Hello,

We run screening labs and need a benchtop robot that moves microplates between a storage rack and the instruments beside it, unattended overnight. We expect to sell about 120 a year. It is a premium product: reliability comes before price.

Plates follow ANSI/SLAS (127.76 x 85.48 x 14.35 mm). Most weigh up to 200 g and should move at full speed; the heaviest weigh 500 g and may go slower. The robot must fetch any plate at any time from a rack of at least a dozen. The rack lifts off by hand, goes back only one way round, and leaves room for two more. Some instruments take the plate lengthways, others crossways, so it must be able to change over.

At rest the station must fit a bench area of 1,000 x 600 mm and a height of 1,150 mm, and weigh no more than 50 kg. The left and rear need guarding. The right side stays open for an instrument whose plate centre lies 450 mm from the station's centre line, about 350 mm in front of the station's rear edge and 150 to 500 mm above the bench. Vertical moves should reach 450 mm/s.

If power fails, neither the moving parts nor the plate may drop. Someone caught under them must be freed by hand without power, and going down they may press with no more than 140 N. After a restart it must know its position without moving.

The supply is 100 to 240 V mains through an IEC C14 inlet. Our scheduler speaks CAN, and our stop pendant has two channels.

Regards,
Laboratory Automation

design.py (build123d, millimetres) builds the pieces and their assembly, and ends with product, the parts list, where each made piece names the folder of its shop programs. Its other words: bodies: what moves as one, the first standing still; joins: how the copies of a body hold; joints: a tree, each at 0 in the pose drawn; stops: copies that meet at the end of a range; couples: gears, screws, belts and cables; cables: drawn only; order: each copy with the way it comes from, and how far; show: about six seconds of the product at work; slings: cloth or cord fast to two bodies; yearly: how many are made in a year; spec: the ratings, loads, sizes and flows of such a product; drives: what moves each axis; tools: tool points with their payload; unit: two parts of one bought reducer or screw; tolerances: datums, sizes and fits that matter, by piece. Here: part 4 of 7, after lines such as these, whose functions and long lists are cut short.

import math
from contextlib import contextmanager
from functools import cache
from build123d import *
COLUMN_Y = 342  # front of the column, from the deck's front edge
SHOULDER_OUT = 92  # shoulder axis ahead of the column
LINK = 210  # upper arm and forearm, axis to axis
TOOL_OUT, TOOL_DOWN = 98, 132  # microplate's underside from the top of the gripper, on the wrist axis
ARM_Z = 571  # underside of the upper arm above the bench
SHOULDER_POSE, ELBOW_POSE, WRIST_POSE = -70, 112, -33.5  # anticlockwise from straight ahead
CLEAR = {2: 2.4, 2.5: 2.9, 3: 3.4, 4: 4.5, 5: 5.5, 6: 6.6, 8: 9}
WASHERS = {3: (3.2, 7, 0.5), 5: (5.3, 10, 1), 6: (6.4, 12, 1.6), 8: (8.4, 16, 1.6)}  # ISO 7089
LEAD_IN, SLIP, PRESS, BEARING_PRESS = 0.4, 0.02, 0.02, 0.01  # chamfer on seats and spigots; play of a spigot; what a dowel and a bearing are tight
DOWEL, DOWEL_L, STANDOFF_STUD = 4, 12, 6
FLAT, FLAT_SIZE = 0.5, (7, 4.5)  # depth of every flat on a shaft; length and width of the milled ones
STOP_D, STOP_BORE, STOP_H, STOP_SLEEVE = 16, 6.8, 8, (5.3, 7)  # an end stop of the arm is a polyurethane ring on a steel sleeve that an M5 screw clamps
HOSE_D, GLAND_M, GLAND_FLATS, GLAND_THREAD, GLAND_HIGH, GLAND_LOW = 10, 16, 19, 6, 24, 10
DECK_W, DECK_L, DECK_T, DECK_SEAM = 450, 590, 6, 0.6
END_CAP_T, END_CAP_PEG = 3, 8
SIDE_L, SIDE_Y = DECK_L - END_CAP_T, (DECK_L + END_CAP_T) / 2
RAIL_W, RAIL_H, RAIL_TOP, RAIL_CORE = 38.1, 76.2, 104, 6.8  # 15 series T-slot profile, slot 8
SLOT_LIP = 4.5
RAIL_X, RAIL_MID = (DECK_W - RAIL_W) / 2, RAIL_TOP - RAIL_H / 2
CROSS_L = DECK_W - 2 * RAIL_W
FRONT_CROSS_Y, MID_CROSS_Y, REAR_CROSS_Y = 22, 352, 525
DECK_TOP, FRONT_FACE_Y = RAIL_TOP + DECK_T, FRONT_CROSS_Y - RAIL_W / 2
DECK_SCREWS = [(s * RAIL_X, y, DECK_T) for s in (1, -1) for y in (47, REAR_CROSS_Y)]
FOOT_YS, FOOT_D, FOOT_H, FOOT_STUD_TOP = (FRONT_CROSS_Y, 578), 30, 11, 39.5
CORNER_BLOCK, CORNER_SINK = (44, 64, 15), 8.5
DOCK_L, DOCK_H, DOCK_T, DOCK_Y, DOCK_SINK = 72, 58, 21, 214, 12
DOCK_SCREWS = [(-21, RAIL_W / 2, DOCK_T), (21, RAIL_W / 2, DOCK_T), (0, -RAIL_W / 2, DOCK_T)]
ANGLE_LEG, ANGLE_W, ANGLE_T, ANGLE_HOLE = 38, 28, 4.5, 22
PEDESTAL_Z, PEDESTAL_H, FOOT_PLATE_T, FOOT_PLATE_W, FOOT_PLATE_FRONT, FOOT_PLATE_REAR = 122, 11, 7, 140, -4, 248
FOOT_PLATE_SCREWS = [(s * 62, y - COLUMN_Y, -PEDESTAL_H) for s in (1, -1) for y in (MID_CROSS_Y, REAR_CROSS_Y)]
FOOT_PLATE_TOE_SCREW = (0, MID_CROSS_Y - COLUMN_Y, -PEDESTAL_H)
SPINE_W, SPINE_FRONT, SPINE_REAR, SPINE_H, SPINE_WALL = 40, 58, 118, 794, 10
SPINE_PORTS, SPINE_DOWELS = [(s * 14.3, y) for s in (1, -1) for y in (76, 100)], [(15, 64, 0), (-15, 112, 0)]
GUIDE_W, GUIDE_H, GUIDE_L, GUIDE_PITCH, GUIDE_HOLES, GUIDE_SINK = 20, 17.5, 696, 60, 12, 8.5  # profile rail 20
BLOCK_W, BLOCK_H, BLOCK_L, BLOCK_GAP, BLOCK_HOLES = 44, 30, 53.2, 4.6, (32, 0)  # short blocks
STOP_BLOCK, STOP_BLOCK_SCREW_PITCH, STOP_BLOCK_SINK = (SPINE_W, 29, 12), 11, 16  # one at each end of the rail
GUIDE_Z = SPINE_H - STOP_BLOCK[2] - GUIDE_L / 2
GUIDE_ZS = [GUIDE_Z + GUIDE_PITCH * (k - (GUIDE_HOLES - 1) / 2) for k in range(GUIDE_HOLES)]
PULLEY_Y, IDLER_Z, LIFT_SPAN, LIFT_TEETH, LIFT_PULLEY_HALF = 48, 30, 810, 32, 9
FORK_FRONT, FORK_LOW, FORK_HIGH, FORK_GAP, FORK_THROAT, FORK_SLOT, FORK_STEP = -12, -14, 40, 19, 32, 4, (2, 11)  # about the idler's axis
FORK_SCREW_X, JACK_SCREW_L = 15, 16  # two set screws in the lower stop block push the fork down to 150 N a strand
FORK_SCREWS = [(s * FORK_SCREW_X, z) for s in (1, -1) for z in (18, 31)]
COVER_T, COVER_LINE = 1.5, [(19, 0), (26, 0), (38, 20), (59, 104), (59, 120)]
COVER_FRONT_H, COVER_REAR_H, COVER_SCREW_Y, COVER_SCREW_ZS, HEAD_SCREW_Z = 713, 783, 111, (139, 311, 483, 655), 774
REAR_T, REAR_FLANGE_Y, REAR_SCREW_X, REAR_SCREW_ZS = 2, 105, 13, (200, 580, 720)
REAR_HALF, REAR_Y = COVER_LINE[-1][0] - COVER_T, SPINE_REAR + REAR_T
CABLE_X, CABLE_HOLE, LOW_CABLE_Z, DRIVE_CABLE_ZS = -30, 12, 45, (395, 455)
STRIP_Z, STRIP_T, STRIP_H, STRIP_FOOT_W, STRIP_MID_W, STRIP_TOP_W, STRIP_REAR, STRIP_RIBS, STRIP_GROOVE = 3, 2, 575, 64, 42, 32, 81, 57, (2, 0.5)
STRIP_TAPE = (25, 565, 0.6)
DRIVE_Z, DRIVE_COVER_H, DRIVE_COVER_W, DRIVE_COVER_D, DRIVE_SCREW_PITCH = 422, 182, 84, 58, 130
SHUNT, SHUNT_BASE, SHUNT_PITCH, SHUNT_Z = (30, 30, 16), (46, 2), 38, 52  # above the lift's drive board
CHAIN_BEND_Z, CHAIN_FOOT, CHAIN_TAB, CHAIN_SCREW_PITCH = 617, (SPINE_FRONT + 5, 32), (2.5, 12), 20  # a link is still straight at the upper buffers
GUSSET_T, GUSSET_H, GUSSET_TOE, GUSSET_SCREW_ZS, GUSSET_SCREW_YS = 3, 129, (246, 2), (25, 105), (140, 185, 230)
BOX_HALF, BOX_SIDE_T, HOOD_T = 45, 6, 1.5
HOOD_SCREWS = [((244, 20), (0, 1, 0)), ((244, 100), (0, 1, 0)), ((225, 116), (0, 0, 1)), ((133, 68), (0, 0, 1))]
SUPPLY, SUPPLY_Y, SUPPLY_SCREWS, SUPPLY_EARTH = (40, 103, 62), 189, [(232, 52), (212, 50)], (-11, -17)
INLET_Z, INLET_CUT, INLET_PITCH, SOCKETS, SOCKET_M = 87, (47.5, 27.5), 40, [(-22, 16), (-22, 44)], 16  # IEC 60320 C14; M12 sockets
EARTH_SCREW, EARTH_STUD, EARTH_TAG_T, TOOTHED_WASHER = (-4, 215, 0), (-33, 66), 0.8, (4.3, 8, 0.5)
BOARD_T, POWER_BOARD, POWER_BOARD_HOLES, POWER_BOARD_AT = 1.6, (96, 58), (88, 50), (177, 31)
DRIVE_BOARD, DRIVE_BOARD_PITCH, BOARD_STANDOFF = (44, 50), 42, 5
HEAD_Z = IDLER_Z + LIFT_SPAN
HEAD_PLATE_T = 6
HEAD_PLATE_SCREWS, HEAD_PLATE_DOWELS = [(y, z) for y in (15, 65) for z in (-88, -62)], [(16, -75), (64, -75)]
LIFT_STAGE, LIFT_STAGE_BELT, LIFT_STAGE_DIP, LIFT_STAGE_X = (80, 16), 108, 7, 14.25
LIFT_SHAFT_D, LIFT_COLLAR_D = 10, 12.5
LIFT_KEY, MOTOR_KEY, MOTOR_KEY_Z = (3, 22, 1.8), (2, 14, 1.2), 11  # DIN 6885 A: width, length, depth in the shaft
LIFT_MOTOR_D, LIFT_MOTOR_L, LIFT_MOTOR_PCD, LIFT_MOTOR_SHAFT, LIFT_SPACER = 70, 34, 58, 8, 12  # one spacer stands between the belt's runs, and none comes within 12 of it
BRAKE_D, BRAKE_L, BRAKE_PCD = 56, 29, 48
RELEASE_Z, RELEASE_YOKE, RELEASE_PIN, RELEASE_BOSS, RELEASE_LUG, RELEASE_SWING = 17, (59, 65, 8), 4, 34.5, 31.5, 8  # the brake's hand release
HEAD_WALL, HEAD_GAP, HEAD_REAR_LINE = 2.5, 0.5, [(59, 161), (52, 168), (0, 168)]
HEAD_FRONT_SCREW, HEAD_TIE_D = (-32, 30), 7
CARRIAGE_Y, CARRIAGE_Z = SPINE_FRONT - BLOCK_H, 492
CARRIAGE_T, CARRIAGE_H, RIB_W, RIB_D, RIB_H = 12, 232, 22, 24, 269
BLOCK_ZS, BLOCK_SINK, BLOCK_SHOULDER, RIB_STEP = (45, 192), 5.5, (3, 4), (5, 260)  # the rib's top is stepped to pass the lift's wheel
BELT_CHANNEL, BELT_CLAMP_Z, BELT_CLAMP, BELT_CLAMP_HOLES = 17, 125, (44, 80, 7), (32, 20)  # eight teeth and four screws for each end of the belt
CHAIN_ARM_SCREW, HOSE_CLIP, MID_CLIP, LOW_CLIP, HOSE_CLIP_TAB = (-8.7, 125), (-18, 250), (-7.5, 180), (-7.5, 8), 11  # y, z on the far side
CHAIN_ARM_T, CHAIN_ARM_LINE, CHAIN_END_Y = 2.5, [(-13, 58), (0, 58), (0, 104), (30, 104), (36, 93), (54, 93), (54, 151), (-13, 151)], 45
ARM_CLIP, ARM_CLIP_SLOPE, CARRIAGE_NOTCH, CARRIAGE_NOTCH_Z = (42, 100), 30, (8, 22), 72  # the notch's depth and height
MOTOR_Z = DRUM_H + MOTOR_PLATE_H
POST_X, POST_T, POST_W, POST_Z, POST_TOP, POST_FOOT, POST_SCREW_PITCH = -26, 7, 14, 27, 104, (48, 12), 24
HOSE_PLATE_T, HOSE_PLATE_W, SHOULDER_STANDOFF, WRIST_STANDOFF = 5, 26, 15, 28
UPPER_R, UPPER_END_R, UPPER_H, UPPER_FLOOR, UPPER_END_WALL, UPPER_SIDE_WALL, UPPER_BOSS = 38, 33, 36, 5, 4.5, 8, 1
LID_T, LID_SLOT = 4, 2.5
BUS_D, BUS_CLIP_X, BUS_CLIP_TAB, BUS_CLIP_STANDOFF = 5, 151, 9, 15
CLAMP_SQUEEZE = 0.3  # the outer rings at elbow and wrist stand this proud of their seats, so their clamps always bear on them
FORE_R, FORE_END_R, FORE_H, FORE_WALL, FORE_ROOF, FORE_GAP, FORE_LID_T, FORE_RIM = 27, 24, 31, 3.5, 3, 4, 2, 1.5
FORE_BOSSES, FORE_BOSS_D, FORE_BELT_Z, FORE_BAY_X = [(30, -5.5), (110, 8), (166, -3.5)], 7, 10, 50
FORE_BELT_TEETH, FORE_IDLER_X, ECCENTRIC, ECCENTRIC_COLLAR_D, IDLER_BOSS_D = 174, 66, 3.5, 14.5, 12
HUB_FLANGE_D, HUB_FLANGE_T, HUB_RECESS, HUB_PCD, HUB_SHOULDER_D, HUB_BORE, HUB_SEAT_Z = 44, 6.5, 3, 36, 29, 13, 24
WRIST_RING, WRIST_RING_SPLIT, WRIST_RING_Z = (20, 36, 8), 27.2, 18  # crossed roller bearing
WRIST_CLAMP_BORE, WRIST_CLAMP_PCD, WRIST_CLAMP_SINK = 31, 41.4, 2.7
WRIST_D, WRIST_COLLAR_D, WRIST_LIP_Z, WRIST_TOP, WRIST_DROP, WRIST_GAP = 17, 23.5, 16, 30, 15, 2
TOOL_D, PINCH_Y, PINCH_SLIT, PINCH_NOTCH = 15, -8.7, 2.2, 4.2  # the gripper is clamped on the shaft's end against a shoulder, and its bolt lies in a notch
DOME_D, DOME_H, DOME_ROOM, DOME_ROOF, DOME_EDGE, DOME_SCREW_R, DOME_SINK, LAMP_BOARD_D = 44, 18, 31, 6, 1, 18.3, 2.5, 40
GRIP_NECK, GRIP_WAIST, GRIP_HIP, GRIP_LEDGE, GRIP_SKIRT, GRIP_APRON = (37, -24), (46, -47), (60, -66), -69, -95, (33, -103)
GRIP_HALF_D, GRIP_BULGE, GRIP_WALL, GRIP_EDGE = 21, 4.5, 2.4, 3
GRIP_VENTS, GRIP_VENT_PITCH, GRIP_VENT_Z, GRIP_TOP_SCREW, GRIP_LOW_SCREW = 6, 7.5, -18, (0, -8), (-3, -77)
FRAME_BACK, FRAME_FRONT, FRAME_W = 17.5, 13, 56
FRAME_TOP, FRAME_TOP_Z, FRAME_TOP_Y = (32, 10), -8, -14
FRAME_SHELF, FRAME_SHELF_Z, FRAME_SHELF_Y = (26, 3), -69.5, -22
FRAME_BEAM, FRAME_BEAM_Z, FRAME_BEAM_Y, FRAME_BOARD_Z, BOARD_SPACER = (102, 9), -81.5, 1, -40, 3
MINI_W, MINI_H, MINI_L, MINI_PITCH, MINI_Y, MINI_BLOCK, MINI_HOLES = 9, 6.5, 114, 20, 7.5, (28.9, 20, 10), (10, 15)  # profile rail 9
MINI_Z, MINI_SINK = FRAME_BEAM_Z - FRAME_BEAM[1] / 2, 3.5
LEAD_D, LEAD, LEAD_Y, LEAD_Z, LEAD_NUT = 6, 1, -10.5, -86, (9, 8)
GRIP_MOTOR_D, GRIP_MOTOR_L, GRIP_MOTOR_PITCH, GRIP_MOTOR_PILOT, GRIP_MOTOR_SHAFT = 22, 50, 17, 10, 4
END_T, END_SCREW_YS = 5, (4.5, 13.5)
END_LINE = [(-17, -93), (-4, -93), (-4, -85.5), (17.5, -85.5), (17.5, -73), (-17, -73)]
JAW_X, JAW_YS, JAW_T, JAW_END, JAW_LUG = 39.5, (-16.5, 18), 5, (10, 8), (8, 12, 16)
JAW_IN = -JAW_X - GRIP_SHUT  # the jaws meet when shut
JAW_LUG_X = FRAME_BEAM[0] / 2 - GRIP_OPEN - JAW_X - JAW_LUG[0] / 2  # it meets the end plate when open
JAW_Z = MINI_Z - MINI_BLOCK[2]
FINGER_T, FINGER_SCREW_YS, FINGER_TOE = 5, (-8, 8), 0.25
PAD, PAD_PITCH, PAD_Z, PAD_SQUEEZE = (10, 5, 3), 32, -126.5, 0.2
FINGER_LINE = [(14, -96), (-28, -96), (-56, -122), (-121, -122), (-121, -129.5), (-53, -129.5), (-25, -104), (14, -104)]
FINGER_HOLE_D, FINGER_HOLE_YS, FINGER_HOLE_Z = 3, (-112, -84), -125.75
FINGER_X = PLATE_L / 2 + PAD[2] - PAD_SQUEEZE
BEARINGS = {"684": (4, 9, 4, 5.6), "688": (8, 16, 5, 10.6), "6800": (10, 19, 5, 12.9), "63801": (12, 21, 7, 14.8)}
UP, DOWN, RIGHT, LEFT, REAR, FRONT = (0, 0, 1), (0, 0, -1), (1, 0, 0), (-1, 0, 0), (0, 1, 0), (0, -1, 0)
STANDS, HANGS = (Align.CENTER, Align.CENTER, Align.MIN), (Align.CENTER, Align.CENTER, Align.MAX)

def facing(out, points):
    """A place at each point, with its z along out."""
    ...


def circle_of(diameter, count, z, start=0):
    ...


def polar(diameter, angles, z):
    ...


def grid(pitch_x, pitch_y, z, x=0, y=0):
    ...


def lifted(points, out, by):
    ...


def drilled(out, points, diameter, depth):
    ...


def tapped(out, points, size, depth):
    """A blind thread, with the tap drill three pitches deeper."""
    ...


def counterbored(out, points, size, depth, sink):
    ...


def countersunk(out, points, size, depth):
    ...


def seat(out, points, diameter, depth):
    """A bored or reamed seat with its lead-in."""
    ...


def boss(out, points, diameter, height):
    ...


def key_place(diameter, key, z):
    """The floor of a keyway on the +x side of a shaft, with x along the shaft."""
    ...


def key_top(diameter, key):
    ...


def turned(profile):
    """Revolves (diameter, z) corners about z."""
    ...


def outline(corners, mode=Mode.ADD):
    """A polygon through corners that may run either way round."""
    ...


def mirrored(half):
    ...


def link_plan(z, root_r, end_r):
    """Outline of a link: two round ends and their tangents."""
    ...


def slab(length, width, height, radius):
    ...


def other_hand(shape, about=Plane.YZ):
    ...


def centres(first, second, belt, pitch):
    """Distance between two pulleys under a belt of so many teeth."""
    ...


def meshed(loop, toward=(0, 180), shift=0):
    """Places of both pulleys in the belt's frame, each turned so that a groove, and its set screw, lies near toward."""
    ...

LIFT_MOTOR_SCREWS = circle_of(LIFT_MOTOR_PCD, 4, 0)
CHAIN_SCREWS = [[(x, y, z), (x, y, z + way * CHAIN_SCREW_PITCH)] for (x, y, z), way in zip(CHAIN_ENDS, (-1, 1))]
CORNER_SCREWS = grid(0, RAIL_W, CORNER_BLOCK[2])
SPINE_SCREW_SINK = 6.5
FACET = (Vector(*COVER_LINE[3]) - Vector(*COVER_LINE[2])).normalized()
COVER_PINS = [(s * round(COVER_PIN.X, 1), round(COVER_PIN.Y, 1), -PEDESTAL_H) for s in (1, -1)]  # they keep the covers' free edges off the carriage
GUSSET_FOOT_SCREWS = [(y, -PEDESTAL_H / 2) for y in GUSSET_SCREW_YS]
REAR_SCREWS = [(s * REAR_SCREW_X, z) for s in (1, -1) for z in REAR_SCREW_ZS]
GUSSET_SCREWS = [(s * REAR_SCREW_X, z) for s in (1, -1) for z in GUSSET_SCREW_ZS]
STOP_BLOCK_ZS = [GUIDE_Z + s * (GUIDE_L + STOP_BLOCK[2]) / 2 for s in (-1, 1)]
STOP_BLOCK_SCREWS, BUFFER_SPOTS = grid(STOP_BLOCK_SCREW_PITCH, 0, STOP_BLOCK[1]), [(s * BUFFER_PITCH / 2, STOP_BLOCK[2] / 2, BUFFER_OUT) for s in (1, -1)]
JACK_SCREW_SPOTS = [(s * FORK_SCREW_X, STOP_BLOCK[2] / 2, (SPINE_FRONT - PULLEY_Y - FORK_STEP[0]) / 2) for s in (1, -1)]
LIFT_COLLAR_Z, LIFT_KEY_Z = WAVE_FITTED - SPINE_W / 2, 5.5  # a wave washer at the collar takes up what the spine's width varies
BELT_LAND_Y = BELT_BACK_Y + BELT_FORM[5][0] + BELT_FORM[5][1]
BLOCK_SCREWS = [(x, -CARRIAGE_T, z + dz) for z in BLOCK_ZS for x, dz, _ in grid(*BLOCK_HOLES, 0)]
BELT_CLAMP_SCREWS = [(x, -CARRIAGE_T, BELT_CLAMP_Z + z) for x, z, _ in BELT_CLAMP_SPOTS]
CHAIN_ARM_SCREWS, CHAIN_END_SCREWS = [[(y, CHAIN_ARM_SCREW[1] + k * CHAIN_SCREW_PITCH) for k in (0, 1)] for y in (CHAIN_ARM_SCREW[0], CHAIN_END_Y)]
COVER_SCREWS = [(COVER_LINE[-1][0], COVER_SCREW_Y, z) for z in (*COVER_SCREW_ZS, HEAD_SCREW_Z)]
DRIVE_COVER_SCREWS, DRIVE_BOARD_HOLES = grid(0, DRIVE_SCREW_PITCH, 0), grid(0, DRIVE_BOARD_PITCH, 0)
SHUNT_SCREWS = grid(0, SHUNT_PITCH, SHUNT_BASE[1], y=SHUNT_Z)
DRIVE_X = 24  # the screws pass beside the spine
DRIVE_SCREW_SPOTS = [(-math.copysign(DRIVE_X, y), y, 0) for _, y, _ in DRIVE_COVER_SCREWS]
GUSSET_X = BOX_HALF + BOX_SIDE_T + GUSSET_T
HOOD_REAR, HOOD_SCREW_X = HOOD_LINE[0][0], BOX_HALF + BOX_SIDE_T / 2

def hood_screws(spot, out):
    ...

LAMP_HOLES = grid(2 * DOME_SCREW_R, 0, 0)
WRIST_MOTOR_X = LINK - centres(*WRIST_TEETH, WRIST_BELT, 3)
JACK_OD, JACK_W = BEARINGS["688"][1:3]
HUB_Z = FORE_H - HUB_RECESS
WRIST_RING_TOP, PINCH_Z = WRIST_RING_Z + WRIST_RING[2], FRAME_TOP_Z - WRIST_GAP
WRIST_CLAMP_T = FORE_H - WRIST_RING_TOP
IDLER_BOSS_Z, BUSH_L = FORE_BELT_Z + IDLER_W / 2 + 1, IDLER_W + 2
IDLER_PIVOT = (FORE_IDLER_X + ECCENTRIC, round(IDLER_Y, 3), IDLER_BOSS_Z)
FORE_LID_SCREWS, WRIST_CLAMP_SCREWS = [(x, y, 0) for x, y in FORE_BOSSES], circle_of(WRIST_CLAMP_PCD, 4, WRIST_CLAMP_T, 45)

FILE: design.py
@cache
def make_forearm():
    clamp_z = WRIST_RING_TOP - CLAMP_SQUEEZE
    with BuildPart() as arm:
        extrude(link_plan(0, FORE_R, FORE_END_R), amount=FORE_H)
        extrude(link_plan(0, FORE_R - FORE_RIM, FORE_END_R - FORE_RIM), amount=FORE_LID_T, mode=Mode.SUBTRACT)
        room = link_plan(0, FORE_R - FORE_WALL, FORE_END_R - FORE_WALL)
        extrude(room, amount=WRIST_LIP_Z, mode=Mode.SUBTRACT)
        for start, depth in ((-LINK, HUB_SEAT_Z), (FORE_BAY_X, FORE_H - FORE_ROOF)):
            with BuildSketch() as bay:
                add(room)
                outline([(start, -LINK), (LINK - FORE_END_R - FORE_WALL, -LINK), (LINK - FORE_END_R - FORE_WALL, LINK), (start, LINK)], Mode.INTERSECT)
                fillet(bay.vertices().filter_by(lambda v: v.X > FORE_R - 1), 5.5)
            extrude(amount=depth, mode=Mode.SUBTRACT)
        boss(UP, lifted(FORE_LID_SCREWS, UP, FORE_LID_T), FORE_BOSS_D, FORE_H - FORE_LID_T)
        boss(UP, [IDLER_PIVOT], IDLER_BOSS_D, FORE_H - IDLER_BOSS_Z)
        tapped(DOWN, lifted(FORE_LID_SCREWS, UP, FORE_LID_T), 3, 7)
        tapped(DOWN, [IDLER_PIVOT], 3, 9)
        seat(UP, [(0, 0, FORE_H)], HUB_FLANGE_D, HUB_RECESS)
        drilled(UP, [(0, 0, FORE_H)], JACK_OD + 1, FORE_H)
        drilled(DOWN, circle_of(HUB_PCD, 6, HUB_SEAT_Z), CLEAR[3], HUB_Z - HUB_SEAT_Z)
        with Locations((LINK - FORE_END_R - 0.2, 0, clamp_z)):
            Box(LINK, LINK, FORE_H, align=(Align.MIN, Align.CENTER, Align.MIN), mode=Mode.SUBTRACT)
        seat(UP, [(LINK, 0, clamp_z)], WRIST_RING[1], clamp_z - WRIST_RING_Z)
        drilled(UP, [(LINK, 0, clamp_z)], WRIST_CLAMP_BORE, FORE_H)
        tapped(UP, [(LINK + x, y, clamp_z) for x, y, _ in WRIST_CLAMP_SCREWS], 2.5, 6.5)
    return arm.part


@cache
def make_wrist_clamp():
    """It completes the forearm's tip, squeezes the bearing's outer ring and carries the lamp."""
    with BuildPart() as clamp:
        with BuildSketch():
            add(link_plan(0, FORE_R, FORE_END_R).moved(Pos(-LINK, 0)))
            with Locations((-FORE_END_R, 0)):
                Rectangle(LINK, LINK, align=(Align.MIN, Align.CENTER), mode=Mode.INTERSECT)
            Circle(WRIST_CLAMP_BORE / 2, mode=Mode.SUBTRACT)
        extrude(amount=WRIST_CLAMP_T)
        counterbored(UP, WRIST_CLAMP_SCREWS, 2.5, WRIST_CLAMP_T, WRIST_CLAMP_SINK)
        drilled(DOWN, LAMP_HOLES, 2.5, WRIST_CLAMP_T)
    return clamp.part


@cache
def make_forearm_lid():
    with BuildPart() as lid:
        extrude(link_plan(0, FORE_R - FORE_RIM - 0.3, FORE_END_R - FORE_RIM - 0.3), amount=FORE_LID_T)
        drilled(DOWN, [(LINK, 0, 0)], WRIST_D + 1, FORE_LID_T)
        drilled(DOWN, FORE_LID_SCREWS, CLEAR[3], FORE_LID_T)
    return lid.part


DOME_INSIDE = [(LAMP_BOARD_D + 0.4, 0.1), (LAMP_BOARD_D + 0.4, BOARD_T), (DOME_ROOM, BOARD_T), (DOME_ROOM, DOME_H - DOME_ROOF), (GLAND_M, DOME_H - DOME_ROOF), (GLAND_M, DOME_H)]


@cache
def make_lamp_dome():
    with BuildPart() as dome:
        turned([(DOME_D, 0.1), (DOME_D, DOME_H), *DOME_INSIDE[::-1]])
        fillet(dome.edges().group_by(Axis.Z)[-1].sort_by(SortBy.RADIUS)[-1], DOME_EDGE)
        counterbored(UP, lifted(LAMP_HOLES, UP, DOME_H), 2.5, DOME_H, DOME_SINK)
    return dome.part


# ================================================================ gripper
MINI_SCREWS = [(k * MINI_PITCH, MINI_Y) for k in range(-2, 3)]
GRIP_MOTOR_Z = FRAME_SHELF_Z + FRAME_SHELF[1] / 2
GRIP_BOARD_Y, PINCH_BOLT = FRAME_FRONT - BOARD_SPACER, (FRAME_TOP[0] / 2, PINCH_Y, FRAME_TOP_Z)


@cache
def make_gripper_frame():
    top, beam = FRAME_TOP_Z + FRAME_TOP[1] / 2, FRAME_BEAM_Z + FRAME_BEAM[1] / 2
    back = Plane.XZ.offset(-FRAME_BACK)
    with BuildPart() as frame:
        with BuildSketch(back) as plate:
            outline(mirrored([(FRAME_BEAM[0] / 2, MINI_Z), (FRAME_BEAM[0] / 2, beam), (FRAME_W / 2, beam), (FRAME_W / 2, top)]))
            fillet(plate.vertices().filter_by(lambda v: v.Y == beam and abs(v.X) == FRAME_W / 2), 8.5)
        extrude(amount=FRAME_BACK - FRAME_BEAM_Y)
        with Locations((0, FRAME_FRONT, GRIP_MOTOR_Z)):
            Box(FRAME_BEAM[0], FRAME_BACK, -GRIP_MOTOR_Z, align=(Align.CENTER, Align.MAX, Align.MIN), mode=Mode.SUBTRACT)
        for size, z, y in ((FRAME_TOP, FRAME_TOP_Z, FRAME_TOP_Y), (FRAME_SHELF, FRAME_SHELF_Z, FRAME_SHELF_Y)):
            with BuildSketch(back), Locations((0, z)):
                Rectangle(*size)
            extrude(amount=FRAME_BACK - y)
        with Locations((0, LEAD_Y + GRIP_MOTOR_PILOT / 2, FRAME_SHELF_Z)):
            Box(GRIP_MOTOR_PILOT, 30, FRAME_SHELF[1], align=(Align.CENTER, Align.MAX, Align.CENTER), mode=Mode.SUBTRACT)
        drilled(REAR, [(0, FRAME_BACK, FRAME_BOARD_Z + z) for _, z, _ in DRIVE_BOARD_HOLES], 3, FRAME_BACK - FRAME_FRONT)
        seat(UP, [(0, 0, top)], TOOL_D, FRAME_TOP[1])
        with Locations((0, 0, FRAME_TOP_Z)):
            Box(PINCH_SLIT, -FRAME_TOP_Y, FRAME_TOP[1], align=(Align.CENTER, Align.MAX, Align.CENTER), mode=Mode.SUBTRACT)
        drilled(RIGHT, [PINCH_BOLT], 4, FRAME_TOP[0])
        drilled(RIGHT, [PINCH_BOLT], CLEAR[4], FRAME_TOP[0] / 2)
        drilled(UP, grid(GRIP_MOTOR_PITCH, 0, GRIP_MOTOR_Z, y=LEAD_Y), CLEAR[2], FRAME_SHELF[1])
        tapped(DOWN, [(x, y, MINI_Z) for x, y in MINI_SCREWS], 3, 6)
        for side, out in ((1, RIGHT), (-1, LEFT)):
            tapped(out, [(side * FRAME_BEAM[0] / 2, y, FRAME_BEAM_Z) for y in END_SCREW_YS], 3, 6)
            drilled(out, [(side * FRAME_TOP[0] / 2, *GRIP_TOP_SCREW)], 3, FRAME_TOP[0] / 2)
    return frame.part


@cache
def make_right_end_plate():
    """Flat, with x to the rear and y up; its inner face lies on z = 0."""
    with BuildPart() as plate:
        with BuildSketch() as plan:
            outline(END_LINE)
            fillet(plan.vertices(), 1.6)
        extrude(amount=END_T)
        seat(DOWN, [(LEAD_Y, LEAD_Z, 0)], BEARINGS["684"][1] - BEARING_PRESS, BEARINGS["684"][2])
        drilled(DOWN, [(LEAD_Y, LEAD_Z, 0)], 7, END_T)
        countersunk(UP, [(y, FRAME_BEAM_Z, END_T) for y in END_SCREW_YS], 3, END_T)
        drilled(UP, [(*GRIP_LOW_SCREW, END_T)], 3, END_T)
    return plate.part


@cache
def make_left_end_plate():
    return other_hand(make_right_end_plate())


JAW_OUT = FINGER_X - JAW_X
JAW_SCREWS = grid(*MINI_HOLES, -JAW_T, y=MINI_Y)
FINGER_SCREW_Z = JAW_Z - JAW_END[1] / 2


def jaw_end(y):
    """The end face that the finger lies on toes in toward the plate."""
    return JAW_OUT + (y + TOOL_OUT) * math.tan(math.radians(FINGER_TOE)), y


JAW_END_OUT, FINGER_THREADS, FINGER_THREAD_L = polar(2, [-FINGER_TOE], 0)[0], [(*jaw_end(y), FINGER_SCREW_Z - JAW_Z) for y in FINGER_SCREW_YS], 8


@cache
def make_right_jaw():
    """About the middle of its rail block's face, on the wrist axis's y."""
    with BuildPart() as jaw:
        with BuildSketch() as plan:
            outline([(JAW_IN, JAW_YS[0]), *map(jaw_end, JAW_YS), (JAW_IN, JAW_YS[1])])
            fillet(plan.vertices(), 1)
        extrude(amount=-JAW_END[1])
        with Locations((JAW_OUT - JAW_END[0], 0, -JAW_T)):
            Box(60, 60, JAW_T, align=(Align.MAX, Align.CENTER, Align.MAX), mode=Mode.SUBTRACT)
        with Locations((JAW_LUG_X, LEAD_Y, 0)):
            Box(*JAW_LUG, align=STANDS)
        seat(RIGHT, [(JAW_LUG_X + JAW_LUG[0] / 2, LEAD_Y, LEAD_Z - JAW_Z)], LEAD_NUT[0], JAW_LUG[0])
        drilled(DOWN, JAW_SCREWS, CLEAR[3], JAW_T)
        tapped(JAW_END_OUT, FINGER_THREADS, 3, FINGER_THREAD_L)
    return jaw.part


@cache
def make_left_jaw():
    return other_hand(make_right_jaw())


@cache
def make_finger():
    """Flat, with x to the rear and y up."""
    with BuildPart() as finger:
        with BuildSketch() as plan:
            outline(FINGER_LINE)
            fillet(plan.vertices(), 2.5)
        extrude(amount=FINGER_T)
        drilled(DOWN, [(y, FINGER_SCREW_Z, 0) for y in FINGER_SCREW_YS], CLEAR[3], FINGER_T)
        drilled(DOWN, [(y, FINGER_HOLE_Z, 0) for y in FINGER_HOLE_YS], FINGER_HOLE_D, FINGER_T)
    return finger.part


@cache
def make_finger_pad():
    with BuildPart() as pad:
        slab(*PAD, 1.5)
    return pad.part


def gripper_outline(y, flare, wall):
    """The section across the gripper at y; flare is 1 at its front, and the sides are nearly straight at its back."""
    (neck, neck_z), (waist, waist_z), (hip, hip_z) = [(GRIP_NECK[0] + (x - GRIP_NECK[0]) * flare - lean * wall, z - drop * wall)
                                                      for (x, z), lean, drop in ((GRIP_NECK, 1, 0.1), (GRIP_WAIST, 1.1, 0.5), (GRIP_HIP, 1.2, 0.4))]
    with BuildSketch(Plane.XZ.offset(-y)) as section:
        with BuildLine():
            Polyline((-neck, neck_z), (-neck, -wall), (neck, -wall), (neck, neck_z))
            ThreePointArc((neck, neck_z), (waist, waist_z), (hip, hip_z))
            Polyline((hip, hip_z), (hip, GRIP_SKIRT), (-hip, GRIP_SKIRT), (-hip, hip_z))
            ThreePointArc((-hip, hip_z), (-waist, waist_z), (-neck, neck_z))
        make_face()
        fillet(section.vertices().group_by(Axis.Y)[-1], GRIP_EDGE + 1 - wall)
    return section.sketch


@cache
def gripper_body(wall):
    """The whole gripper less wall: a narrow neck whose bowed front flares to the housing of the jaws."""
    half, bottom, wide = GRIP_HALF_D - wall, GRIP_APRON[1] - wall, GRIP_HIP[0] + 2
    with BuildPart() as body:
        loft([gripper_outline(-GRIP_HALF_D - GRIP_BULGE - 1, 1.05, wall), gripper_outline(GRIP_HALF_D + 1, 0.04, wall)], ruled=True)
        with BuildSketch(Plane.XZ) as housing:
            outline(mirrored([(GRIP_HIP[0] - wall, bottom), (GRIP_HIP[0] - wall, GRIP_LEDGE - wall)]))
            fillet(housing.vertices().group_by(Axis.Y)[-1], GRIP_EDGE - wall)
        extrude(amount=2 * GRIP_HALF_D, both=True)
        with BuildSketch(Plane.XY.offset(1)):
            with BuildLine():
                ThreePointArc((-wide, -half), (0, -half - GRIP_BULGE), (wide, -half))
                Polyline((wide, -half), (wide, half), (-wide, half), (-wide, -half))
            make_face()
        extrude(amount=bottom - 2, mode=Mode.INTERSECT)
    return body.part


@cache
def make_right_gripper_cover():
    posts = [(FRAME_TOP[0] / 2, *GRIP_TOP_SCREW), (FRAME_BEAM[0] / 2 + END_T, *GRIP_LOW_SCREW)]
    with BuildPart() as cover:
        add(gripper_body(0))
        add(gripper_body(GRIP_WALL), mode=Mode.SUBTRACT)
        split(bisect_by=Plane.YZ)
        with BuildSketch(Plane.XZ):
            outline([(GRIP_APRON[0] - 3, GRIP_APRON[1]), (GRIP_APRON[0], GRIP_SKIRT), (80, GRIP_SKIRT), (80, GRIP_APRON[1])])
        extrude(amount=2 * GRIP_HALF_D, both=True, mode=Mode.SUBTRACT)
        for post, outside in zip(posts, (GRIP_NECK[0], GRIP_HIP[0])):
            boss(RIGHT, [post], 9, outside - post[0] - 1)
            counterbored(RIGHT, [(outside, *post[1:])], 3, outside - post[0], outside - post[0] - 3)
        drilled(UP, [(0, 0, 0)], WRIST_D + 1.5, GRIP_WALL)
        with BuildSketch(Plane.YZ), Locations(*[(13, GRIP_VENT_Z - k * GRIP_VENT_PITCH) for k in range(GRIP_VENTS)]):
            RectangleRounded(8, 3.5, 1)
        extrude(amount=GRIP_HIP[0], mode=Mode.SUBTRACT)
    return cover.part


@cache
def make_left_gripper_cover():
    return other_hand(make_right_gripper_cover())


# ================================================================ fitting: every copy's place, its body and its step of the order
# Steel set screws, and the screws of all that turns, go in with medium threadlocker. Screws at the guards and other plastics go in dry, as it cracks them.
# The hoses' fittings are locked with a drop of silicone.
PLACES, BODIES, JOINS, STEPS = {}, {"frame": []}, [], [[]]


def heading(place, way):
    return [round(c, 5) + 0 for c in (place * Pos(way)).position - place.position]


def spot(place, x=0, y=0, z=0):
    return [round(c, 3) for c in (place * Pos(x, y, z)).position]


def wall(origin, out):
    """A place on an upright face, with z along out and y up."""
    return Plane(origin, x_dir=Vector(UP).cross(Vector(out)), z_dir=out).location


def enter(name, body, place):
    PLACES.setdefault(name, []).append(place)
    BODIES.setdefault(body, []).append(f"{name}-{len(PLACES[name])}")
    return BODIES[body][-1]


def way_in(frame, way, travel):
    """A way is a direction in the frame, a list of straight moves, or a word for what is laid in place."""
    if isinstance(way, str):
        return {"in_place": way}
    if isinstance(way, list):
        return {"path": [heading(frame, move) for move in way]}
    return {"from": heading(frame, way), "travel": travel}


def fit(name, body, places, way=UP, travel=60):
    """Puts copies in, each by the way given in its own frame; those that come the same way share a step."""
    steps, copies = {}, []
    for place in places:
        copies.append(enter(name, body, place))
        step = way_in(place, way, travel)
        steps.setdefault(str(step), {"put": [], **step})["put"].append(copies[-1])
    STEPS[-1] += steps.values()
    return copies


def fit_unit(parts, place, way=UP, travel=60):
    """Puts in a bought unit; parts gives the body of each of its pieces."""
    copies = [enter(name, body, place) for name, body in parts.items()]
    STEPS[-1].append({"put": copies, **way_in(place, way, travel)})
    return copies


def fit_motor(case, body, rotor, rotor_body, place, turned_like, way=UP):
    """Puts in a motor or brake, with the flat of its rotor turned like another place on its axis."""
    x, y, _ = (place.inverse() * turned_like * Pos(RIGHT)).position
    STEPS[-1].append({"put": [enter(case, body, place), enter(rotor, rotor_body, place * Rot(0, 0, math.degrees(math.atan2(y, x))))], **way_in(place, way, 60)})


def fit_bearing(size, outer, inner, place, way=UP, travel=40):
    return fit_unit({f"Bearing {size} outer ring": outer, f"Bearing {size} inner ring": inner}, place, way, travel)


def screw(name, body, frame, out, points, well=0):
    return fit(name, body, [frame * place for place in facing(out, points)], travel=float(name.split("x")[-1]) + 15 + well)


def fit_stops(body, frame, out, points):
    places = [frame * place for place in facing(out, points)]
    for sleeve, ring in zip(fit("Stop sleeve", body, places, travel=30), fit("Stop ring", body, places, travel=30)):
        join("press", sleeve, ring)
    screw("Cap screw M5x16", body, frame, out, lifted(points, out, STOP_H))


def guard_screw(size, length, guard, points):
    """A button screw with its washer, on the outside of a guard."""
    fit(f"Washer M{size}", "frame", [guard * place for place in facing(DOWN, points)], travel=20)
    screw(f"Button screw M{size}x{length}", "frame", guard, DOWN, lifted(points, DOWN, WASHERS[size][2]))


def join(how, first, *others):
    JOINS.extend([first, other, how] for other in others)


@contextmanager
def aside(group, frame, way, travel=60):
    """What is fitted inside is built on the bench, and then goes in as one."""
    STEPS.append([])
    yield
    steps = STEPS.pop()
    STEPS[-1] += [{"group": group, "steps": steps}, {"put": [f"@{group}"], **way_in(frame, way, travel)}]


WORLD, FLIP, SIDES = Pos(), Rot(180, 0, 0), ((1, RIGHT), (-1, LEFT))
COLUMN = Pos(0, COLUMN_Y, PEDESTAL_Z)
HEAD = COLUMN * Pos(0, PULLEY_Y, HEAD_Z)
CARRIAGE = Pos(0, COLUMN_Y + CARRIAGE_Y, CARRIAGE_Z)
UPPER = Pos(0, COLUMN_Y - SHOULDER_OUT, ARM_Z) * Rot(0, 0, SHOULDER_POSE - 90)
FORE = UPPER * Pos(LINK, 0, -FORE_GAP - FORE_H) * Rot(0, 0, ELBOW_POSE)
WRIST = FORE * Pos(LINK, 0, 0)
GRIPPER = WRIST * Pos(0, 0, -WRIST_GAP) * Rot(0, 0, WRIST_POSE + 90)
SHOULDER_STAGE = Plane((0, COLUMN_Y - SHOULDER_OUT, ARM_Z - UPPER_BOSS), x_dir=FRONT, z_dir=DOWN).location
ELBOW_STAGE = UPPER * Pos(0, 0, UPPER_H + LID_T)
SHOULDER_POD = SHOULDER_STAGE * Pos(0, 0, MOTOR_Z + SHOULDER_STANDOFF - POST_Z)
ELBOW_POD = ELBOW_STAGE * Pos(0, 0, MOTOR_Z - POST_Z)
WRIST_MOTOR = ELBOW_STAGE * Pos(WRIST_MOTOR_X, 0, 0)
WRIST_POD = WRIST_MOTOR * Pos(0, 0, WRIST_STANDOFF - POST_Z)

# ---------------------------------------------------------------- frame of the deck
ANGLES = [Plane((s * CROSS_L / 2, MID_CROSS_Y + RAIL_W / 2, RAIL_MID + z), x_dir=(-s, 0, 0), z_dir=(0, 0, -s)).location for s in (1, -1) for z in (RAIL_W / 2, -RAIL_W / 2)]
ANGLE_SCREWS = [(REAR, (ANGLE_HOLE, ANGLE_T, 0)), (RIGHT, (ANGLE_T, ANGLE_HOLE, 0))]
DOCKS = [*[wall((s * DECK_W / 2, DOCK_Y, RAIL_MID), out) for s, out in SIDES], wall((0, FRONT_FACE_Y, RAIL_MID), FRONT)]
DECK_FEET, RAIL_UNDER = [(s * RAIL_X, y) for s in (1, -1) for y in FOOT_YS], RAIL_TOP - RAIL_H


def slot_nuts(along, mouths):
    """Slides a nut along the rail to under each (frame, out, point, height of the point over the rail's face)."""
    places = [Plane(spot(frame, *lifted([point], out, -height - SLOT_LIP)[0]), x_dir=along, z_dir=heading(frame, out)).location for frame, out, point, height in mouths]
    fit("Slot nut", "frame", places, LEFT, DECK_L + 20)


def fit_feet(points, under):
    fit("Washer M6", "frame", [Pos(x, y, under) * FLIP for x, y in points], travel=40)
    fit("Thin nut M6", "frame", [Pos(x, y, under - WASHERS[6][2]) * FLIP for x, y in points], travel=40)
    for x, y in points:
        fit_unit({"Foot pad": "frame", "Foot stud": "frame"}, Pos(x, y, 0), DOWN, 45)


fit("Cross rail", "frame", [Pos(0, y, RAIL_MID) for y in (FRONT_CROSS_Y, MID_CROSS_Y, REAR_CROSS_Y)])
slot_nuts(RIGHT, [*[(angle, *ANGLE_SCREWS[0], ANGLE_T) for angle in ANGLES], *[(DOCKS[2], UP, p, DOCK_T) for p in DOCK_SCREWS],
                  *[(COLUMN, UP, p, FOOT_PLATE_T) for p in (*FOOT_PLATE_SCREWS, FOOT_PLATE_TOE_SCREW)]])
fit("Side rail", "frame", [Pos(s * RAIL_X, SIDE_Y, RAIL_MID) * Rot(0, 0, 90) for s in (1, -1)], travel=100)
slot_nuts(REAR, [*[(angle, *ANGLE_SCREWS[1], ANGLE_T) for angle in ANGLES], *[(dock, UP, p, DOCK_T) for dock in DOCKS[:2] for p in DOCK_SCREWS],
                 *[(Pos(0, 0, RAIL_TOP), UP, p, DECK_T) for p in DECK_SCREWS], *[(WORLD, DOWN, (x, y, RAIL_UNDER), 0) for x, y in DECK_FEET]])
for cap, side_rail in zip(fit("End cap", "frame", [wall((s * RAIL_X, END_CAP_T, RAIL_MID), FRONT) for s in (1, -1)], travel=20), ("Side rail-1", "Side rail-2")):
    join("press", cap, side_rail)
for corner in [wall((s * DECK_W / 2, y, RAIL_MID), out) for s, out in SIDES for y in (FRONT_CROSS_Y, REAR_CROSS_Y)]:
    fit("Corner block", "frame", [corner])
    screw("Cap screw M8x60", "frame", corner, UP, lifted(CORNER_SCREWS, DOWN, CORNER_SINK))
for angle in ANGLES:
    fit("Angle bracket", "frame", [angle], (1, 1, 0))
    for out, point in ANGLE_SCREWS:
        screw("Button screw M6x16", "frame", angle, out, [point])
for dock in DOCKS:
    fit("Docking block", "frame", [dock])
    screw("Cap screw M6x20", "frame", dock, UP, lifted(DOCK_SCREWS, DOWN, DOCK_SINK))
fit_feet(DECK_FEET, RAIL_UNDER)

# ---------------------------------------------------------------- column and lift
LIFT_BELT, LIFT_STAGE_LOOP = (LIFT_TEETH, LIFT_TEETH, 2 * LIFT_SPAN // 5 + LIFT_TEETH, 5), (*LIFT_STAGE, LIFT_STAGE_BELT, 3)
LIFT_RUN = COLUMN * Plane((0, PULLEY_Y, IDLER_Z), x_dir=UP, z_dir=RIGHT).location
LIFT_IDLER, LIFT_PULLEY = [LIFT_RUN * place for place in meshed(LIFT_BELT)]
STAGE_RUN = HEAD * wall((LIFT_STAGE_X, 0, 0), RIGHT) * Rot(0, 0, -LIFT_STAGE_DIP)
LIFT_WHEEL, LIFT_PINION = [STAGE_RUN * place for place in meshed(LIFT_STAGE_LOOP, toward=(0, 0))]
LIFT_WHEEL_TURN = round((LIFT_WHEEL.inverse() * LIFT_PULLEY).orientation.Z, 4)
LIFT_MOTOR = STAGE_RUN * Pos(centres(*LIFT_STAGE_LOOP), 0, SPINE_W / 2 - LIFT_SPACER - LIFT_STAGE_X)
LIFT_BRAKE = LIFT_MOTOR * Pos(0, 0, -LIFT_MOTOR_L) * FLIP
BRAKE_LEVER = LIFT_BRAKE * Pos(0, 0, RELEASE_Z)
FORK = COLUMN * Pos(0, PULLEY_Y, IDLER_Z)
STOP_BLOCKS = [COLUMN * wall((0, SPINE_FRONT, z), FRONT) * Rot(0, 0, turn) for z, turn in zip(STOP_BLOCK_ZS, (0, 180))]


def on_guide(z):
    return COLUMN * Plane((0, SPINE_FRONT, z), x_dir=UP, z_dir=FRONT).location


def pulley_screw(body, place, bore, length):
    screw(f"Set screw M4x{length}", body, place, RIGHT, [(bore / 2 - FLAT + length, 0, 0)])


def fit_head_plate(name, side, out):
    plate = HEAD * wall((side * (SPINE_W + HEAD_PLATE_T) / 2 - HEAD_PLATE_T / 2, 0, 0), RIGHT)
    join("press", "Spine-1", *fit("Dowel", "frame", [HEAD * p for p in facing(out, [(side * (SPINE_W - DOWEL_L) / 2, y, z) for y, z in HEAD_PLATE_DOWELS])], travel=20))
    with aside(name.lower(), WORLD, out, 60):
        copy, = fit(name, "frame", [plate])
        outer, _ = fit_bearing("6800", "frame", "lift shaft", HEAD * wall((side * SPINE_W / 2, 0, 0), out), DOWN)
        join("press", outer, copy)
    screw("Cap screw M5x16", "frame", HEAD, out, [(side * (SPINE_W / 2 + HEAD_PLATE_T), y, z) for y, z in HEAD_PLATE_SCREWS])


with aside("column", WORLD, UP, 100):
    fit("Foot plate", "frame", [COLUMN])
    join("press", "Foot plate-1", *fit("Dowel", "frame", [COLUMN * Pos(p) for p in lifted(COVER_PINS + SPINE_DOWELS, DOWN, DOWEL_L / 2)], travel=20))
    fit("Spine", "frame", [COLUMN])
    screw("Cap screw M6x25", "frame", COLUMN, DOWN, [(x, y, SPINE_SCREW_SINK - PEDESTAL_H - FOOT_PLATE_T) for x, y in SPINE_PORTS])
screw("Sunk screw M6x16", "frame", COLUMN, UP, FOOT_PLATE_SCREWS)
screw("Cap screw M6x16", "frame", COLUMN, UP, [FOOT_PLATE_TOE_SCREW])
fit("Lift rail", "frame", [on_guide(GUIDE_Z)])
screw("Cap screw M5x16", "frame", COLUMN, FRONT, [(0, SPINE_FRONT - GUIDE_H + GUIDE_SINK, z) for z in GUIDE_ZS])
fit("Lift rail block", "carriage", [on_guide(CARRIAGE_Z - PEDESTAL_Z + z) for z in BLOCK_ZS], RIGHT, 450)
for stop_block, end in zip(STOP_BLOCKS, ("lower", "upper")):
    with aside(f"{end} stop", stop_block, UP, 60):
        fit("Stop block", "frame", [stop_block])
        for place in facing(REAR, BUFFER_SPOTS):
            fit_unit({"Buffer pad": "frame", "Buffer stud": "frame"}, stop_block * place, travel=20)
    screw("Cap screw M4x20", "frame", stop_block, UP, lifted(STOP_BLOCK_SCREWS, DOWN, STOP_BLOCK_SINK))
with aside("idler", WORLD, FRONT, 90):
    fit("Idler fork", "frame", [FORK])
    with aside("idler pulley", WORLD, FRONT, 70):
        fit("Lift idler", "lift idler", [LIFT_IDLER])
        fit("Idler sleeve", "frame", [LIFT_RUN * Pos(0, 0, JACK_W - LIFT_PULLEY_HALF)])
        for turn in (WORLD, FLIP):
            outer, _ = fit_bearing("688", "lift idler", "frame", LIFT_RUN * turn * Pos(0, 0, LIFT_PULLEY_HALF - JACK_W))
            join("press", outer, "Lift idler-1")
            fit("Shim ring", "frame", [LIFT_RUN * turn * Pos(0, 0, LIFT_PULLEY_HALF)])
    fit("Idler axle", "frame", [LIFT_RUN])
    screw("Set screw M4x8", "frame", FORK, FRONT, [(FORK_SCREW_X, FORK_FRONT, 0)])
screw("Cap screw M4x16", "frame", FORK, FRONT, [(x, FORK_STEP[0], z) for x, z in FORK_SCREWS])
screw(f"Set screw M4x{JACK_SCREW_L}", "frame", STOP_BLOCKS[0], REAR, [(x, IDLER_Z + FORK_HIGH + JACK_SCREW_L - STOP_BLOCK_ZS[0], z) for x, _, z in JACK_SCREW_SPOTS])
fit_head_plate("Far head plate", -1, LEFT)
with aside("top shaft", WORLD, RIGHT, 70):
    fit("Lift shaft", "lift shaft", [LIFT_PULLEY])
    fit("Wave washer 10", "lift shaft", [LIFT_PULLEY * Pos(0, 0, -SPINE_W / 2)], DOWN, 20)
    fit("Lift key", "lift shaft", [LIFT_PULLEY * key_place(LIFT_SHAFT_D, LIFT_KEY, LIFT_KEY_Z).location])
    fit("Lift pulley", "lift shaft", [LIFT_PULLEY])
    fit("Lift wheel", "lift shaft", [LIFT_WHEEL])
fit("Lift belt", "frame", [LIFT_RUN], "threaded")  # a cut length that goes down the spine and has both ends in the clamp; drawn endless
with aside("lift motor", WORLD, REAR, 120):
    fit_motor("Lift motor", "frame", "Lift motor rotor", "lift rotor", LIFT_MOTOR, LIFT_PINION)
    fit("Motor key", "lift rotor", [PLACES["Lift motor rotor"][0] * key_place(LIFT_MOTOR_SHAFT, MOTOR_KEY, MOTOR_KEY_Z).location])
    fit("Lift pinion", "lift rotor", [LIFT_PINION])
    screw("Set screw M3x3", "lift rotor", LIFT_PINION, RIGHT, [(key_top(LIFT_MOTOR_SHAFT, MOTOR_KEY) + 3, 0, 10 / 2 + 4.5)])
    fit_motor("Lift brake", "frame", "Lift brake disc", "lift rotor", LIFT_BRAKE, LIFT_PINION)
    STEPS[-1][-1]["put"].append(enter("Lift brake lever", "brake lever", BRAKE_LEVER))
    screw("Cap screw M3x35", "frame", LIFT_BRAKE, UP, circle_of(BRAKE_PCD, 3, BRAKE_L))
fit("Lift stage belt", "frame", [STAGE_RUN], "wound")  # it is endless, and is slipped on before the motor is slid tight
fit("Motor spacer", "frame", [LIFT_MOTOR * Pos(p) for p in LIFT_MOTOR_SCREWS])
fit_head_plate("Motor head plate", 1, RIGHT)

screw("Cap screw M4x25", "frame", LIFT_MOTOR, UP, lifted(LIFT_MOTOR_SCREWS, UP, LIFT_SPACER + HEAD_PLATE_T))
fit("Belt clamp", "carriage", [CARRIAGE * wall((0, BELT_LAND_Y, BELT_CLAMP_Z), REAR)], [(0, 0, 3), (-70, 0, 0)])
fit("Carriage", "carriage", [CARRIAGE], FRONT)
screw("Cap screw M5x12", "carriage", CARRIAGE, FRONT, lifted(BLOCK_SCREWS, REAR, BLOCK_SINK))
screw("Cap screw M4x12", "carriage", CARRIAGE, FRONT, BELT_CLAMP_SCREWS)
CHAIN_ARM = CARRIAGE * wall((-BLOCK_W / 2 - CHAIN_ARM_T, 0, 0), RIGHT)
ARM_HOLDER = CHAIN_ARM * Pos(ARM_CLIP) * Rot(0, 0, ARM_CLIP_SLOPE - 90) * Rot(0, 180, 0)
MID_HOLDER = CARRIAGE * wall((-BLOCK_W / 2, *MID_CLIP), LEFT) * Rot(0, 0, 180)
fit("Chain arm", "carriage", [CHAIN_ARM], DOWN)
screw("Button screw M3x8", "carriage", CHAIN_ARM, DOWN, [(y, z, 0) for y, z in CHAIN_ARM_SCREWS])
fit("Energy chain", "frame", [COLUMN], LEFT)
for body, length, points in zip(("frame", "carriage"), (8, 5), CHAIN_SCREWS):
    screw(f"Button screw M3x{length}", body, COLUMN, LEFT, lifted(points, LEFT, CHAIN_TAB[0]))
HOSE_HOLDER = CARRIAGE * Plane((-RIB_W / 2, *HOSE_CLIP), x_dir=FRONT, z_dir=LEFT).location * Rot(0, 0, 180)
LOW_HOLDER = CARRIAGE * wall((-BLOCK_W / 2, *LOW_CLIP), LEFT)
for holder in (HOSE_HOLDER, LOW_HOLDER):
    fit("Hose clip", "carriage", [holder])
    screw("Button screw M3x6", "carriage", holder, UP, [(0, HOSE_CLIP_TAB, 1)])
for holder, length in ((ARM_HOLDER, 4), (MID_HOLDER, 6)):
    fit("Bus clip", "carriage", [holder])
    screw(f"Button screw M3x{length}", "carriage", holder, UP, [(0, BUS_CLIP_TAB, 1)])


# ---------------------------------------------------------------- base box and column covers
def fit_board(name, body, place, holes, screw_length, standoffs=False):
    if standoffs:
        fit("Standoff M3x5", body, [place * Pos(p) for p in holes])
        place = place * Pos(0, 0, BOARD_STANDOFF)
    fit(name, body, [place], travel=30)
    screw(f"Button screw M3x{screw_length}", body, place, UP, lifted(holes, UP, BOARD_T))
    return place


def fit_earth_tag(place):
    """The washer's teeth cut through the anodising; gives the place on top of the tag."""
    for name, thickness in (("Toothed washer", TOOTHED_WASHER[2]), ("Earth tag", EARTH_TAG_T)):
        fit(name, "frame", [place], travel=20)
        place = place * Pos(0, 0, thickness)
    return place


with aside("rear cover", WORLD, REAR, 160):
    fit("Rear cover", "frame", [COLUMN])
    for inward, points in ((FRONT, [(math.copysign(DRIVE_X, z), SPINE_REAR, DRIVE_Z + z) for _, z, _ in DRIVE_COVER_SCREWS]),
                           *[(out, [(side * (REAR_T - REAR_HALF), y, z) for _, y, z in COVER_SCREWS]) for side, out in SIDES]):
        join("crimp", "Rear cover-1", *fit("Clinch nut", "frame", [COLUMN * place for place in facing(inward, points)], travel=20))  # self-clinching
screw("Button screw M5x10", "frame", COLUMN, REAR, [(x, REAR_Y, z) for x, z in REAR_SCREWS])
BOX_SIDES = [COLUMN * wall((s * HOOD_SCREW_X - BOX_SIDE_T / 2, 0, 0), RIGHT) for s in (1, -1)]
fit("Right gusset", "frame", [COLUMN], RIGHT)
fit("Left gusset", "frame", [COLUMN], LEFT)
screw("Button screw M5x12", "frame", COLUMN, REAR, [(x, REAR_Y + GUSSET_T, z) for x, z in GUSSET_SCREWS])
join("snap", "Left gusset-1", *fit("Gusset cable bush", "frame", [COLUMN * wall((CABLE_X, REAR_Y + GUSSET_T, LOW_CABLE_Z), REAR)], travel=20))
join("snap", "Rear cover-1", *fit("Column cable bush", "frame", [COLUMN * wall((CABLE_X, REAR_Y, z), REAR) for z in DRIVE_CABLE_ZS], travel=20))
screw("Button screw M4x8", "frame", fit_earth_tag(COLUMN * Pos(EARTH_SCREW)), UP, [(0, 0, 0)])
SUPPLY_PLACE = COLUMN * Pos(BOX_HALF - SUPPLY[0] / 2, SUPPLY_Y, 0)
CASE_EARTH = SUPPLY_PLACE * Pos(*SUPPLY_EARTH, SUPPLY[2]) * Rot(0, 0, 180)
with aside("supply side", WORLD, UP, 160):
    fit("Box side", "frame", BOX_SIDES[:1])
    fit("Power supply", "frame", [SUPPLY_PLACE], LEFT)
    screw("Button screw M3x10", "frame", BOX_SIDES[0], UP, [(y, z, BOX_SIDE_T) for y, z in SUPPLY_SCREWS])
    screw("Button screw M4x8", "frame", fit_earth_tag(CASE_EARTH), UP, [(0, 0, 0)])
with aside("board side", WORLD, UP, 160):
    fit("Box side", "frame", BOX_SIDES[1:])
    POWER_BOARD_PLACE = fit_board("Power board", "frame", BOX_SIDES[1] * Pos(*POWER_BOARD_AT, BOX_SIDE_T), grid(*POWER_BOARD_HOLES, 0), 5, standoffs=True)
for side, out in SIDES:
    screw("Button screw M4x16", "frame", COLUMN, out, [(side * GUSSET_X, y, z) for y, z in GUSSET_FOOT_SCREWS])
INLET, PANEL_SOCKETS = COLUMN * wall((0, HOOD_REAR, INLET_Z), REAR), [COLUMN * wall((x, HOOD_REAR, z), REAR) for x, z in SOCKETS]
HOOD_EARTH = COLUMN * wall((EARTH_STUD[0], HOOD_REAR - HOOD_T, EARTH_STUD[1]), FRONT) * Rot(0, 0, 90)
with aside("hood", WORLD, [(0, 0, 30), (0, 40, 20), (0, 0, 120)]):
    fit("Box hood", "frame", [COLUMN])
    join("crimp", "Box hood-1", *fit("Clinch nut", "frame", [INLET * Pos(p) * FLIP for p in grid(0, INLET_PITCH, -HOOD_T)], travel=20))  # self-clinching
    screw("Button screw M4x8", "frame", HOOD_EARTH, DOWN, [(0, 0, -HOOD_T)])
    fit("Nut M4", "frame", [fit_earth_tag(HOOD_EARTH)], travel=20)
    fit("Mains inlet", "frame", [INLET])
    screw("Sunk screw M3x8", "frame", INLET, UP, grid(0, INLET_PITCH, 3))
    fit("Panel socket", "frame", PANEL_SOCKETS)
    fit("Socket lock nut", "frame", [place * Pos(0, 0, -HOOD_T) * FLIP for place in PANEL_SOCKETS], travel=30)
for hood_spot, out in HOOD_SCREWS:
    screw("Button screw M3x6", "frame", COLUMN, out, hood_screws(hood_spot, out), GUSSET_H / 2)
DRIVE_BOX = COLUMN * wall((0, REAR_Y, DRIVE_Z), REAR)
LIFT_BOARD = fit_board("Drive board", "frame", DRIVE_BOX, DRIVE_BOARD_HOLES, 5, standoffs=True)
fit("Shunt regulator", "frame", [DRIVE_BOX * Pos(0, SHUNT_Z)])
screw("Button screw M3x8", "frame", DRIVE_BOX, UP, SHUNT_SCREWS, SHUNT[2])
fit("Drive cover", "frame", [DRIVE_BOX], travel=70)
screw("Button screw M3x8", "frame", DRIVE_BOX, UP, lifted(DRIVE_SCREW_SPOTS, UP, 4), DRIVE_COVER_D)
for (side, out), hand in zip(SIDES, ("Right", "Left")):
    strip_x, strip_y, _ = Vector(*COVER_LINE[2]) + FACET * STRIP_REAR
    fit(f"{hand} column cover", "frame", [COLUMN], out, 80)
    screw("Button screw M3x6", "frame", COLUMN, out, [(side * x, y, z) for x, y, z in COVER_SCREWS[:-1]])
    on_facet = COLUMN * wall((side * strip_x, strip_y, STRIP_Z), (side * FACET.Y, -FACET.X, 0))
    tape, = fit("Strip tape", "frame", [on_facet * Pos(-side * STRIP_TOP_W / 2, STRIP_H / 2)])
    fit(f"{hand} strip", "frame", [on_facet * Pos(0, 0, STRIP_TAPE[2])])
    join("glue", tape, f"{hand} column cover-1", f"{hand} strip-1")
fit("Head tie", "frame", [HEAD * wall((0, *HEAD_FRONT_SCREW), RIGHT)], REAR, 30)
for (side, out), hand in zip(SIDES, ("Right", "Left")):
    fit(f"{hand} head cover", "frame", [HEAD], out, 90)
    screw("Button screw M3x16", "frame", HEAD, out, [(side * (SPINE_W / 2 + HEAD_PLATE_T + 3), *HEAD_FRONT_SCREW)])
    screw("Button screw M3x8", "frame", HEAD, out, [(side * (COVER_LINE[-1][0] + HEAD_GAP + HEAD_WALL), COVER_SCREW_Y - PULLEY_Y, HEAD_SCREW_Z - HEAD_Z)])
fit("Release handle", "brake lever", [BRAKE_LEVER * wall((RELEASE_BOSS, 0, 0), RIGHT)], travel=20)
fit("Right deck plate", "frame", [Pos(0, 0, RAIL_TOP)], RIGHT, 240)
fit("Left deck plate", "frame", [Pos(0, 0, RAIL_TOP)], LEFT, 240)
screw("Sunk screw M6x16", "frame", Pos(0, 0, RAIL_TOP), UP, DECK_SCREWS)
